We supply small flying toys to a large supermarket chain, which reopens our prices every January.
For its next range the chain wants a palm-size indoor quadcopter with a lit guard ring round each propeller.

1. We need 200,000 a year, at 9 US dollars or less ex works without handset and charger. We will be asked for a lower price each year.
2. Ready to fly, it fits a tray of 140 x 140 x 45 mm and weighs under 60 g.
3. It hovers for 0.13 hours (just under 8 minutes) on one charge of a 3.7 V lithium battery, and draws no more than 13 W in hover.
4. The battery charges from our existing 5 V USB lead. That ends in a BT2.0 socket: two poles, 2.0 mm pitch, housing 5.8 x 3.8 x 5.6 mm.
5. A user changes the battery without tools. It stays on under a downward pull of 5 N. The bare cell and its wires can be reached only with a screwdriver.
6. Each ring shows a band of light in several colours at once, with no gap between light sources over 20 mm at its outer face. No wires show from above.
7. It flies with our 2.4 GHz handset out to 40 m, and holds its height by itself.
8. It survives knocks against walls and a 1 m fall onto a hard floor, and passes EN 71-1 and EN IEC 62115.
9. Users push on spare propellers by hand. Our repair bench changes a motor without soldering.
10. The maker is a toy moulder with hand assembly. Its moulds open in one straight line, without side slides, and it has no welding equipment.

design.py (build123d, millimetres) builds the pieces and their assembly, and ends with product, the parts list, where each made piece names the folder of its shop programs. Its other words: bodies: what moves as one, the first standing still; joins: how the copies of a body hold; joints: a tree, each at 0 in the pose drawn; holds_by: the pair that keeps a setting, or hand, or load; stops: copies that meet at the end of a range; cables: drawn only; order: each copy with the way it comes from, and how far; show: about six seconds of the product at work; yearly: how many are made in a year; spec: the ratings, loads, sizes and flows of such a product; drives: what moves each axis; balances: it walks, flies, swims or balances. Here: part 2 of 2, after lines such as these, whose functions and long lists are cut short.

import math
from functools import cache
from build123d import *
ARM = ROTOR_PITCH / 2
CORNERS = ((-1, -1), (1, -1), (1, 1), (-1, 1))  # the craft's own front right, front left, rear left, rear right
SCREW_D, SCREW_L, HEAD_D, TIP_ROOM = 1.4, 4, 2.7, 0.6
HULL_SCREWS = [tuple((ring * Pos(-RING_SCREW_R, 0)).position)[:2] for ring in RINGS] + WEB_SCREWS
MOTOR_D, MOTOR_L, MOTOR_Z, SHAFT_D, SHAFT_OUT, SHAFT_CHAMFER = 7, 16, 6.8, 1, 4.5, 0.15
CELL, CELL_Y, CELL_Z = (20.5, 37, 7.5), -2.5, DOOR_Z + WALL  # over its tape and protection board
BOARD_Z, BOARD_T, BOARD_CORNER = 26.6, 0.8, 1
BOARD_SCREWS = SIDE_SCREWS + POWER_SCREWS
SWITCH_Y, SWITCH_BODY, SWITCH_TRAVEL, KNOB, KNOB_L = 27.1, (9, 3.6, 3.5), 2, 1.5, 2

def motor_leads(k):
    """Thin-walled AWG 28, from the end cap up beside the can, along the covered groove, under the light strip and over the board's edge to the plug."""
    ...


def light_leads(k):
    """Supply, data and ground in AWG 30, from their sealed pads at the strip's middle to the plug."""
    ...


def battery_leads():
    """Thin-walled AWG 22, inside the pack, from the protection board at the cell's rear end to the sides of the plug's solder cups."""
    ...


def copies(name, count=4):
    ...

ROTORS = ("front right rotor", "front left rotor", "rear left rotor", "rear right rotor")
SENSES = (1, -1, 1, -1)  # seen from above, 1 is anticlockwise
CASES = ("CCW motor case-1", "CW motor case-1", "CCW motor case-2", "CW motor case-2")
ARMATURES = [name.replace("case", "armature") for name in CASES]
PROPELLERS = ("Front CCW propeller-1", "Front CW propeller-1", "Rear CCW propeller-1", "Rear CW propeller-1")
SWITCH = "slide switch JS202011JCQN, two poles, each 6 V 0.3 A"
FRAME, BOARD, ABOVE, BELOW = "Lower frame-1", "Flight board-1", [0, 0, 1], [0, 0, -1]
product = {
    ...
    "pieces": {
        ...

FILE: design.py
        "Battery socket": {"bought": "BT2.0 board socket, 2 pins at 2.0 mm, 9 A", "material": "PA6", "finish": "white plastic", "grams": 0.15},
        "Battery plug": {"bought": "BT2.0 plug, 2 poles at 2.0 mm, 9 A", "material": "PA6", "finish": "white plastic", "grams": 0.2},
        "Motor socket": {"bought": "Pico-EZmate header 78171-0002, 2.5 A", "material": "PA6", "finish": "ivory plastic", "grams": 0.03},
        "Motor plug": {"bought": "Pico-EZmate plug 78172-0002, 2.5 A", "material": "PA6", "finish": "white plastic", "grams": 0.02},
        "Strip socket": {"bought": "Pico-EZmate header 78171-0003", "material": "PA6", "finish": "ivory plastic", "grams": 0.04},
        "Strip plug": {"bought": "Pico-EZmate plug 78172-0003", "material": "PA6", "finish": "white plastic", "grams": 0.03},
        "Antenna": {"bought": "2.4 GHz wire antenna, 29 mm", "material": "copper", "finish": "white plastic", "grams": 0.03},
        "Power switch": {"bought": SWITCH, "finish": "steel", "grams": 0.25},
        "Switch knob": {"bought": SWITCH, "finish": "black plastic", "grams": 0.03},
        "Hull screw": {"bought": f"TAPPING {SCREW_D}x{SCREW_L}"},
        "Board screw": {"bought": f"TAPPING {SCREW_D}x{SCREW_L}"},
        "Pack screw": {"bought": f"TAPPING {SCREW_D}x{SCREW_L}"},
    },
    "bodies": {
        "frame": [FRAME],
        **{name: [armature, prop] for name, armature, prop in zip(ROTORS, ARMATURES, PROPELLERS)},
        "slider": ["Switch knob-1", "Switch slider-1"],
    },
    "joins": [
        *[[name, FRAME, "press"] for name in CASES],
        *[[cap, case, "press"] for cap, case in zip(copies("Motor cap"), CASES)],
        *[[prop, armature, "press"] for prop, armature in zip(PROPELLERS, ARMATURES)],
        *[[name, FRAME, "snap"] for name in (*copies("Motor cap"), *copies("Foot"), "Battery door-1")],
        *[[name, BOARD, "solder"] for name in (*copies("Motor socket"), *copies("Strip socket"), "Battery socket-1", "Power switch-1", "Antenna-1")],
        *[[name, name.replace("plug", "socket"), "press"] for name in (*copies("Motor plug"), *copies("Strip plug"), "Battery plug-1")],
        ["Sensor foam-1", BOARD, "glue"],
        ["Upper shell-1", FRAME, "press"],
        ["Switch slider-1", "Switch knob-1", "press"],
    ],
    "joints": [
        *[{"name": name, "type": "hinge", "on": "frame", "moves": name, "at": [a * ARM, b * ARM, MOTOR_Z + MOTOR_L], "axis": [0, 0, sense]}
          for name, (a, b), sense in zip(ROTORS, CORNERS, SENSES)],
        {"name": "power", "type": "slide", "on": "frame", "moves": "slider", "at": [SWITCH_TRAVEL / 2, SWITCH_Y, BOARD_Z - SWITCH_BODY[2]], "axis": [-1, 0, 0],
         "range": [0, SWITCH_TRAVEL], "holds_by": ["Power switch-1", "Switch knob-1"]},
    ],
    "stops": [{"joint": "power", "at": end, "between": ["Switch knob-1", "Power switch-1"]} for end in (0, SWITCH_TRAVEL)],
    # 27,500 rpm and 0.6 mN m in hover. A half-charged cell of 3.7 V, with 0.07 ohm in it, its plug and the fuse and 0.1 ohm on the way to each motor,
    # gives each 1.85 A at 2.95 V: 35,000 rpm and 1 mN m, for a thrust of 1.6 times the weight
    "drives": [{"joint": name, "by": [case, armature], "rated": 0.0006, "peak": 0.001, "speed": 35000 * 6} for name, case, armature in zip(ROTORS, CASES, ARMATURES)],
    # Rails: VBAT, the cell through its protection board, J1 and the 10 A fuse F1; 3.7 V, 3.4 A in hover, 7.9 A at full power.
    #        VSW, VBAT through the resettable 0.75 A fuse F2 and both poles of the slide switch SW1, 0.45 A, for the four strips and the regulator U5.
    #        +2V8, from U5, 40 mA, for the controller U1, radio U2, inertial sensor U3 and barometer U4.
    # Motors: 1.85 A each between VBAT and the low-side switches Q1 to Q4 (5.7 A), by two leads to J2 to J5 (2.5 A); none of it passes SW1.
    #         U1 reads each motor's current on its shunt, R10 to R13, holds its mean to 2 A, and stops all four if one stays blocked for 0.1 s.
    # Strips: 0.1 A each from VSW, by three leads to J6 to J9; U1's open-drain data lines are pulled up to VSW. Antenna: a wire on U2's matching network.
    # Stop: with SW1 off, or when U1 lets go (stop command, stall, lost signal, low cell), the gate resistors shut all four motors off.
    # The pack comes off whole, and is charged through its own plug.
    "cables": [*[wire for k in range(4) for wire in motor_leads(k) + light_leads(k)], *battery_leads()],
    "order": [
        {"put": [FRAME]},
        {"put": copies("Foot"), "from": BELOW, "travel": 8},
        *[{"put": [case, armature], "from": ABOVE, "travel": 25} for case, armature in zip(CASES, ARMATURES)],
        {"put": copies("Lead cover"), "from": ABOVE, "travel": 12},
        {"put": copies("Motor cap"), "from": ABOVE, "travel": 14},
        {"put": copies("LED strip"), "from": ABOVE, "travel": 10},
        {"group": "electronics", "steps": [
            {"put": [BOARD]},
            {"put": [*copies("Motor socket"), *copies("Strip socket")], "from": ABOVE, "travel": 8},
            {"put": ["Antenna-1"], "from": ABOVE, "travel": 8},
            {"put": ["Battery socket-1"], "from": BELOW, "travel": 8},
            {"put": ["Power switch-1", "Switch knob-1"], "from": BELOW, "travel": 8},
            {"put": ["Switch slider-1"], "from": BELOW, "travel": 8},
            {"put": ["Sensor foam-1"], "from": BELOW, "travel": 8},
        ]},
        {"put": ["@electronics"], "from": ABOVE, "travel": 15},
        {"put": copies("Board screw", len(BOARD_SCREWS)), "from": ABOVE, "travel": 12},
        {"put": [*copies("Motor plug"), *copies("Strip plug")], "from": ABOVE, "travel": 10},
        {"put": ["Upper shell-1"], "from": ABOVE, "travel": 20},
        {"put": copies("Hull screw", len(HULL_SCREWS)), "from": BELOW, "travel": 30},
        {"put": list(PROPELLERS), "from": ABOVE, "travel": 15},
        {"group": "pack", "steps": [
            {"put": ["Battery door-1"]},
            {"put": ["Battery-1", "Battery plug-1"], "from": ABOVE, "travel": 15},
            {"put": ["Battery lid-1"], "from": ABOVE, "travel": 10},
            {"put": copies("Pack screw"), "from": ABOVE, "travel": 12},
        ]},
        {"put": ["@pack"], "from": BELOW, "travel": 30},
    ],
    "show": [
        {"move": {"power": SWITCH_TRAVEL}, "seconds": 0.6},
        {"light": True, "seconds": 0.6},
        {"move": dict.fromkeys(ROTORS, 720), "seconds": 1.6},
        {"move": dict.fromkeys(ROTORS, 4320), "seconds": 3.2, "steady": True},
    ],
    "spec": {"size": [125, 125, None], "grams": 50, "volts": 3.7, "watts": 13, "run_hours": 0.13,
             "loads": [{"on": "Battery door-1", "newtons": 5, "way": BELOW, "at": [0, CELL_Y, CELL_Z]}]},
}
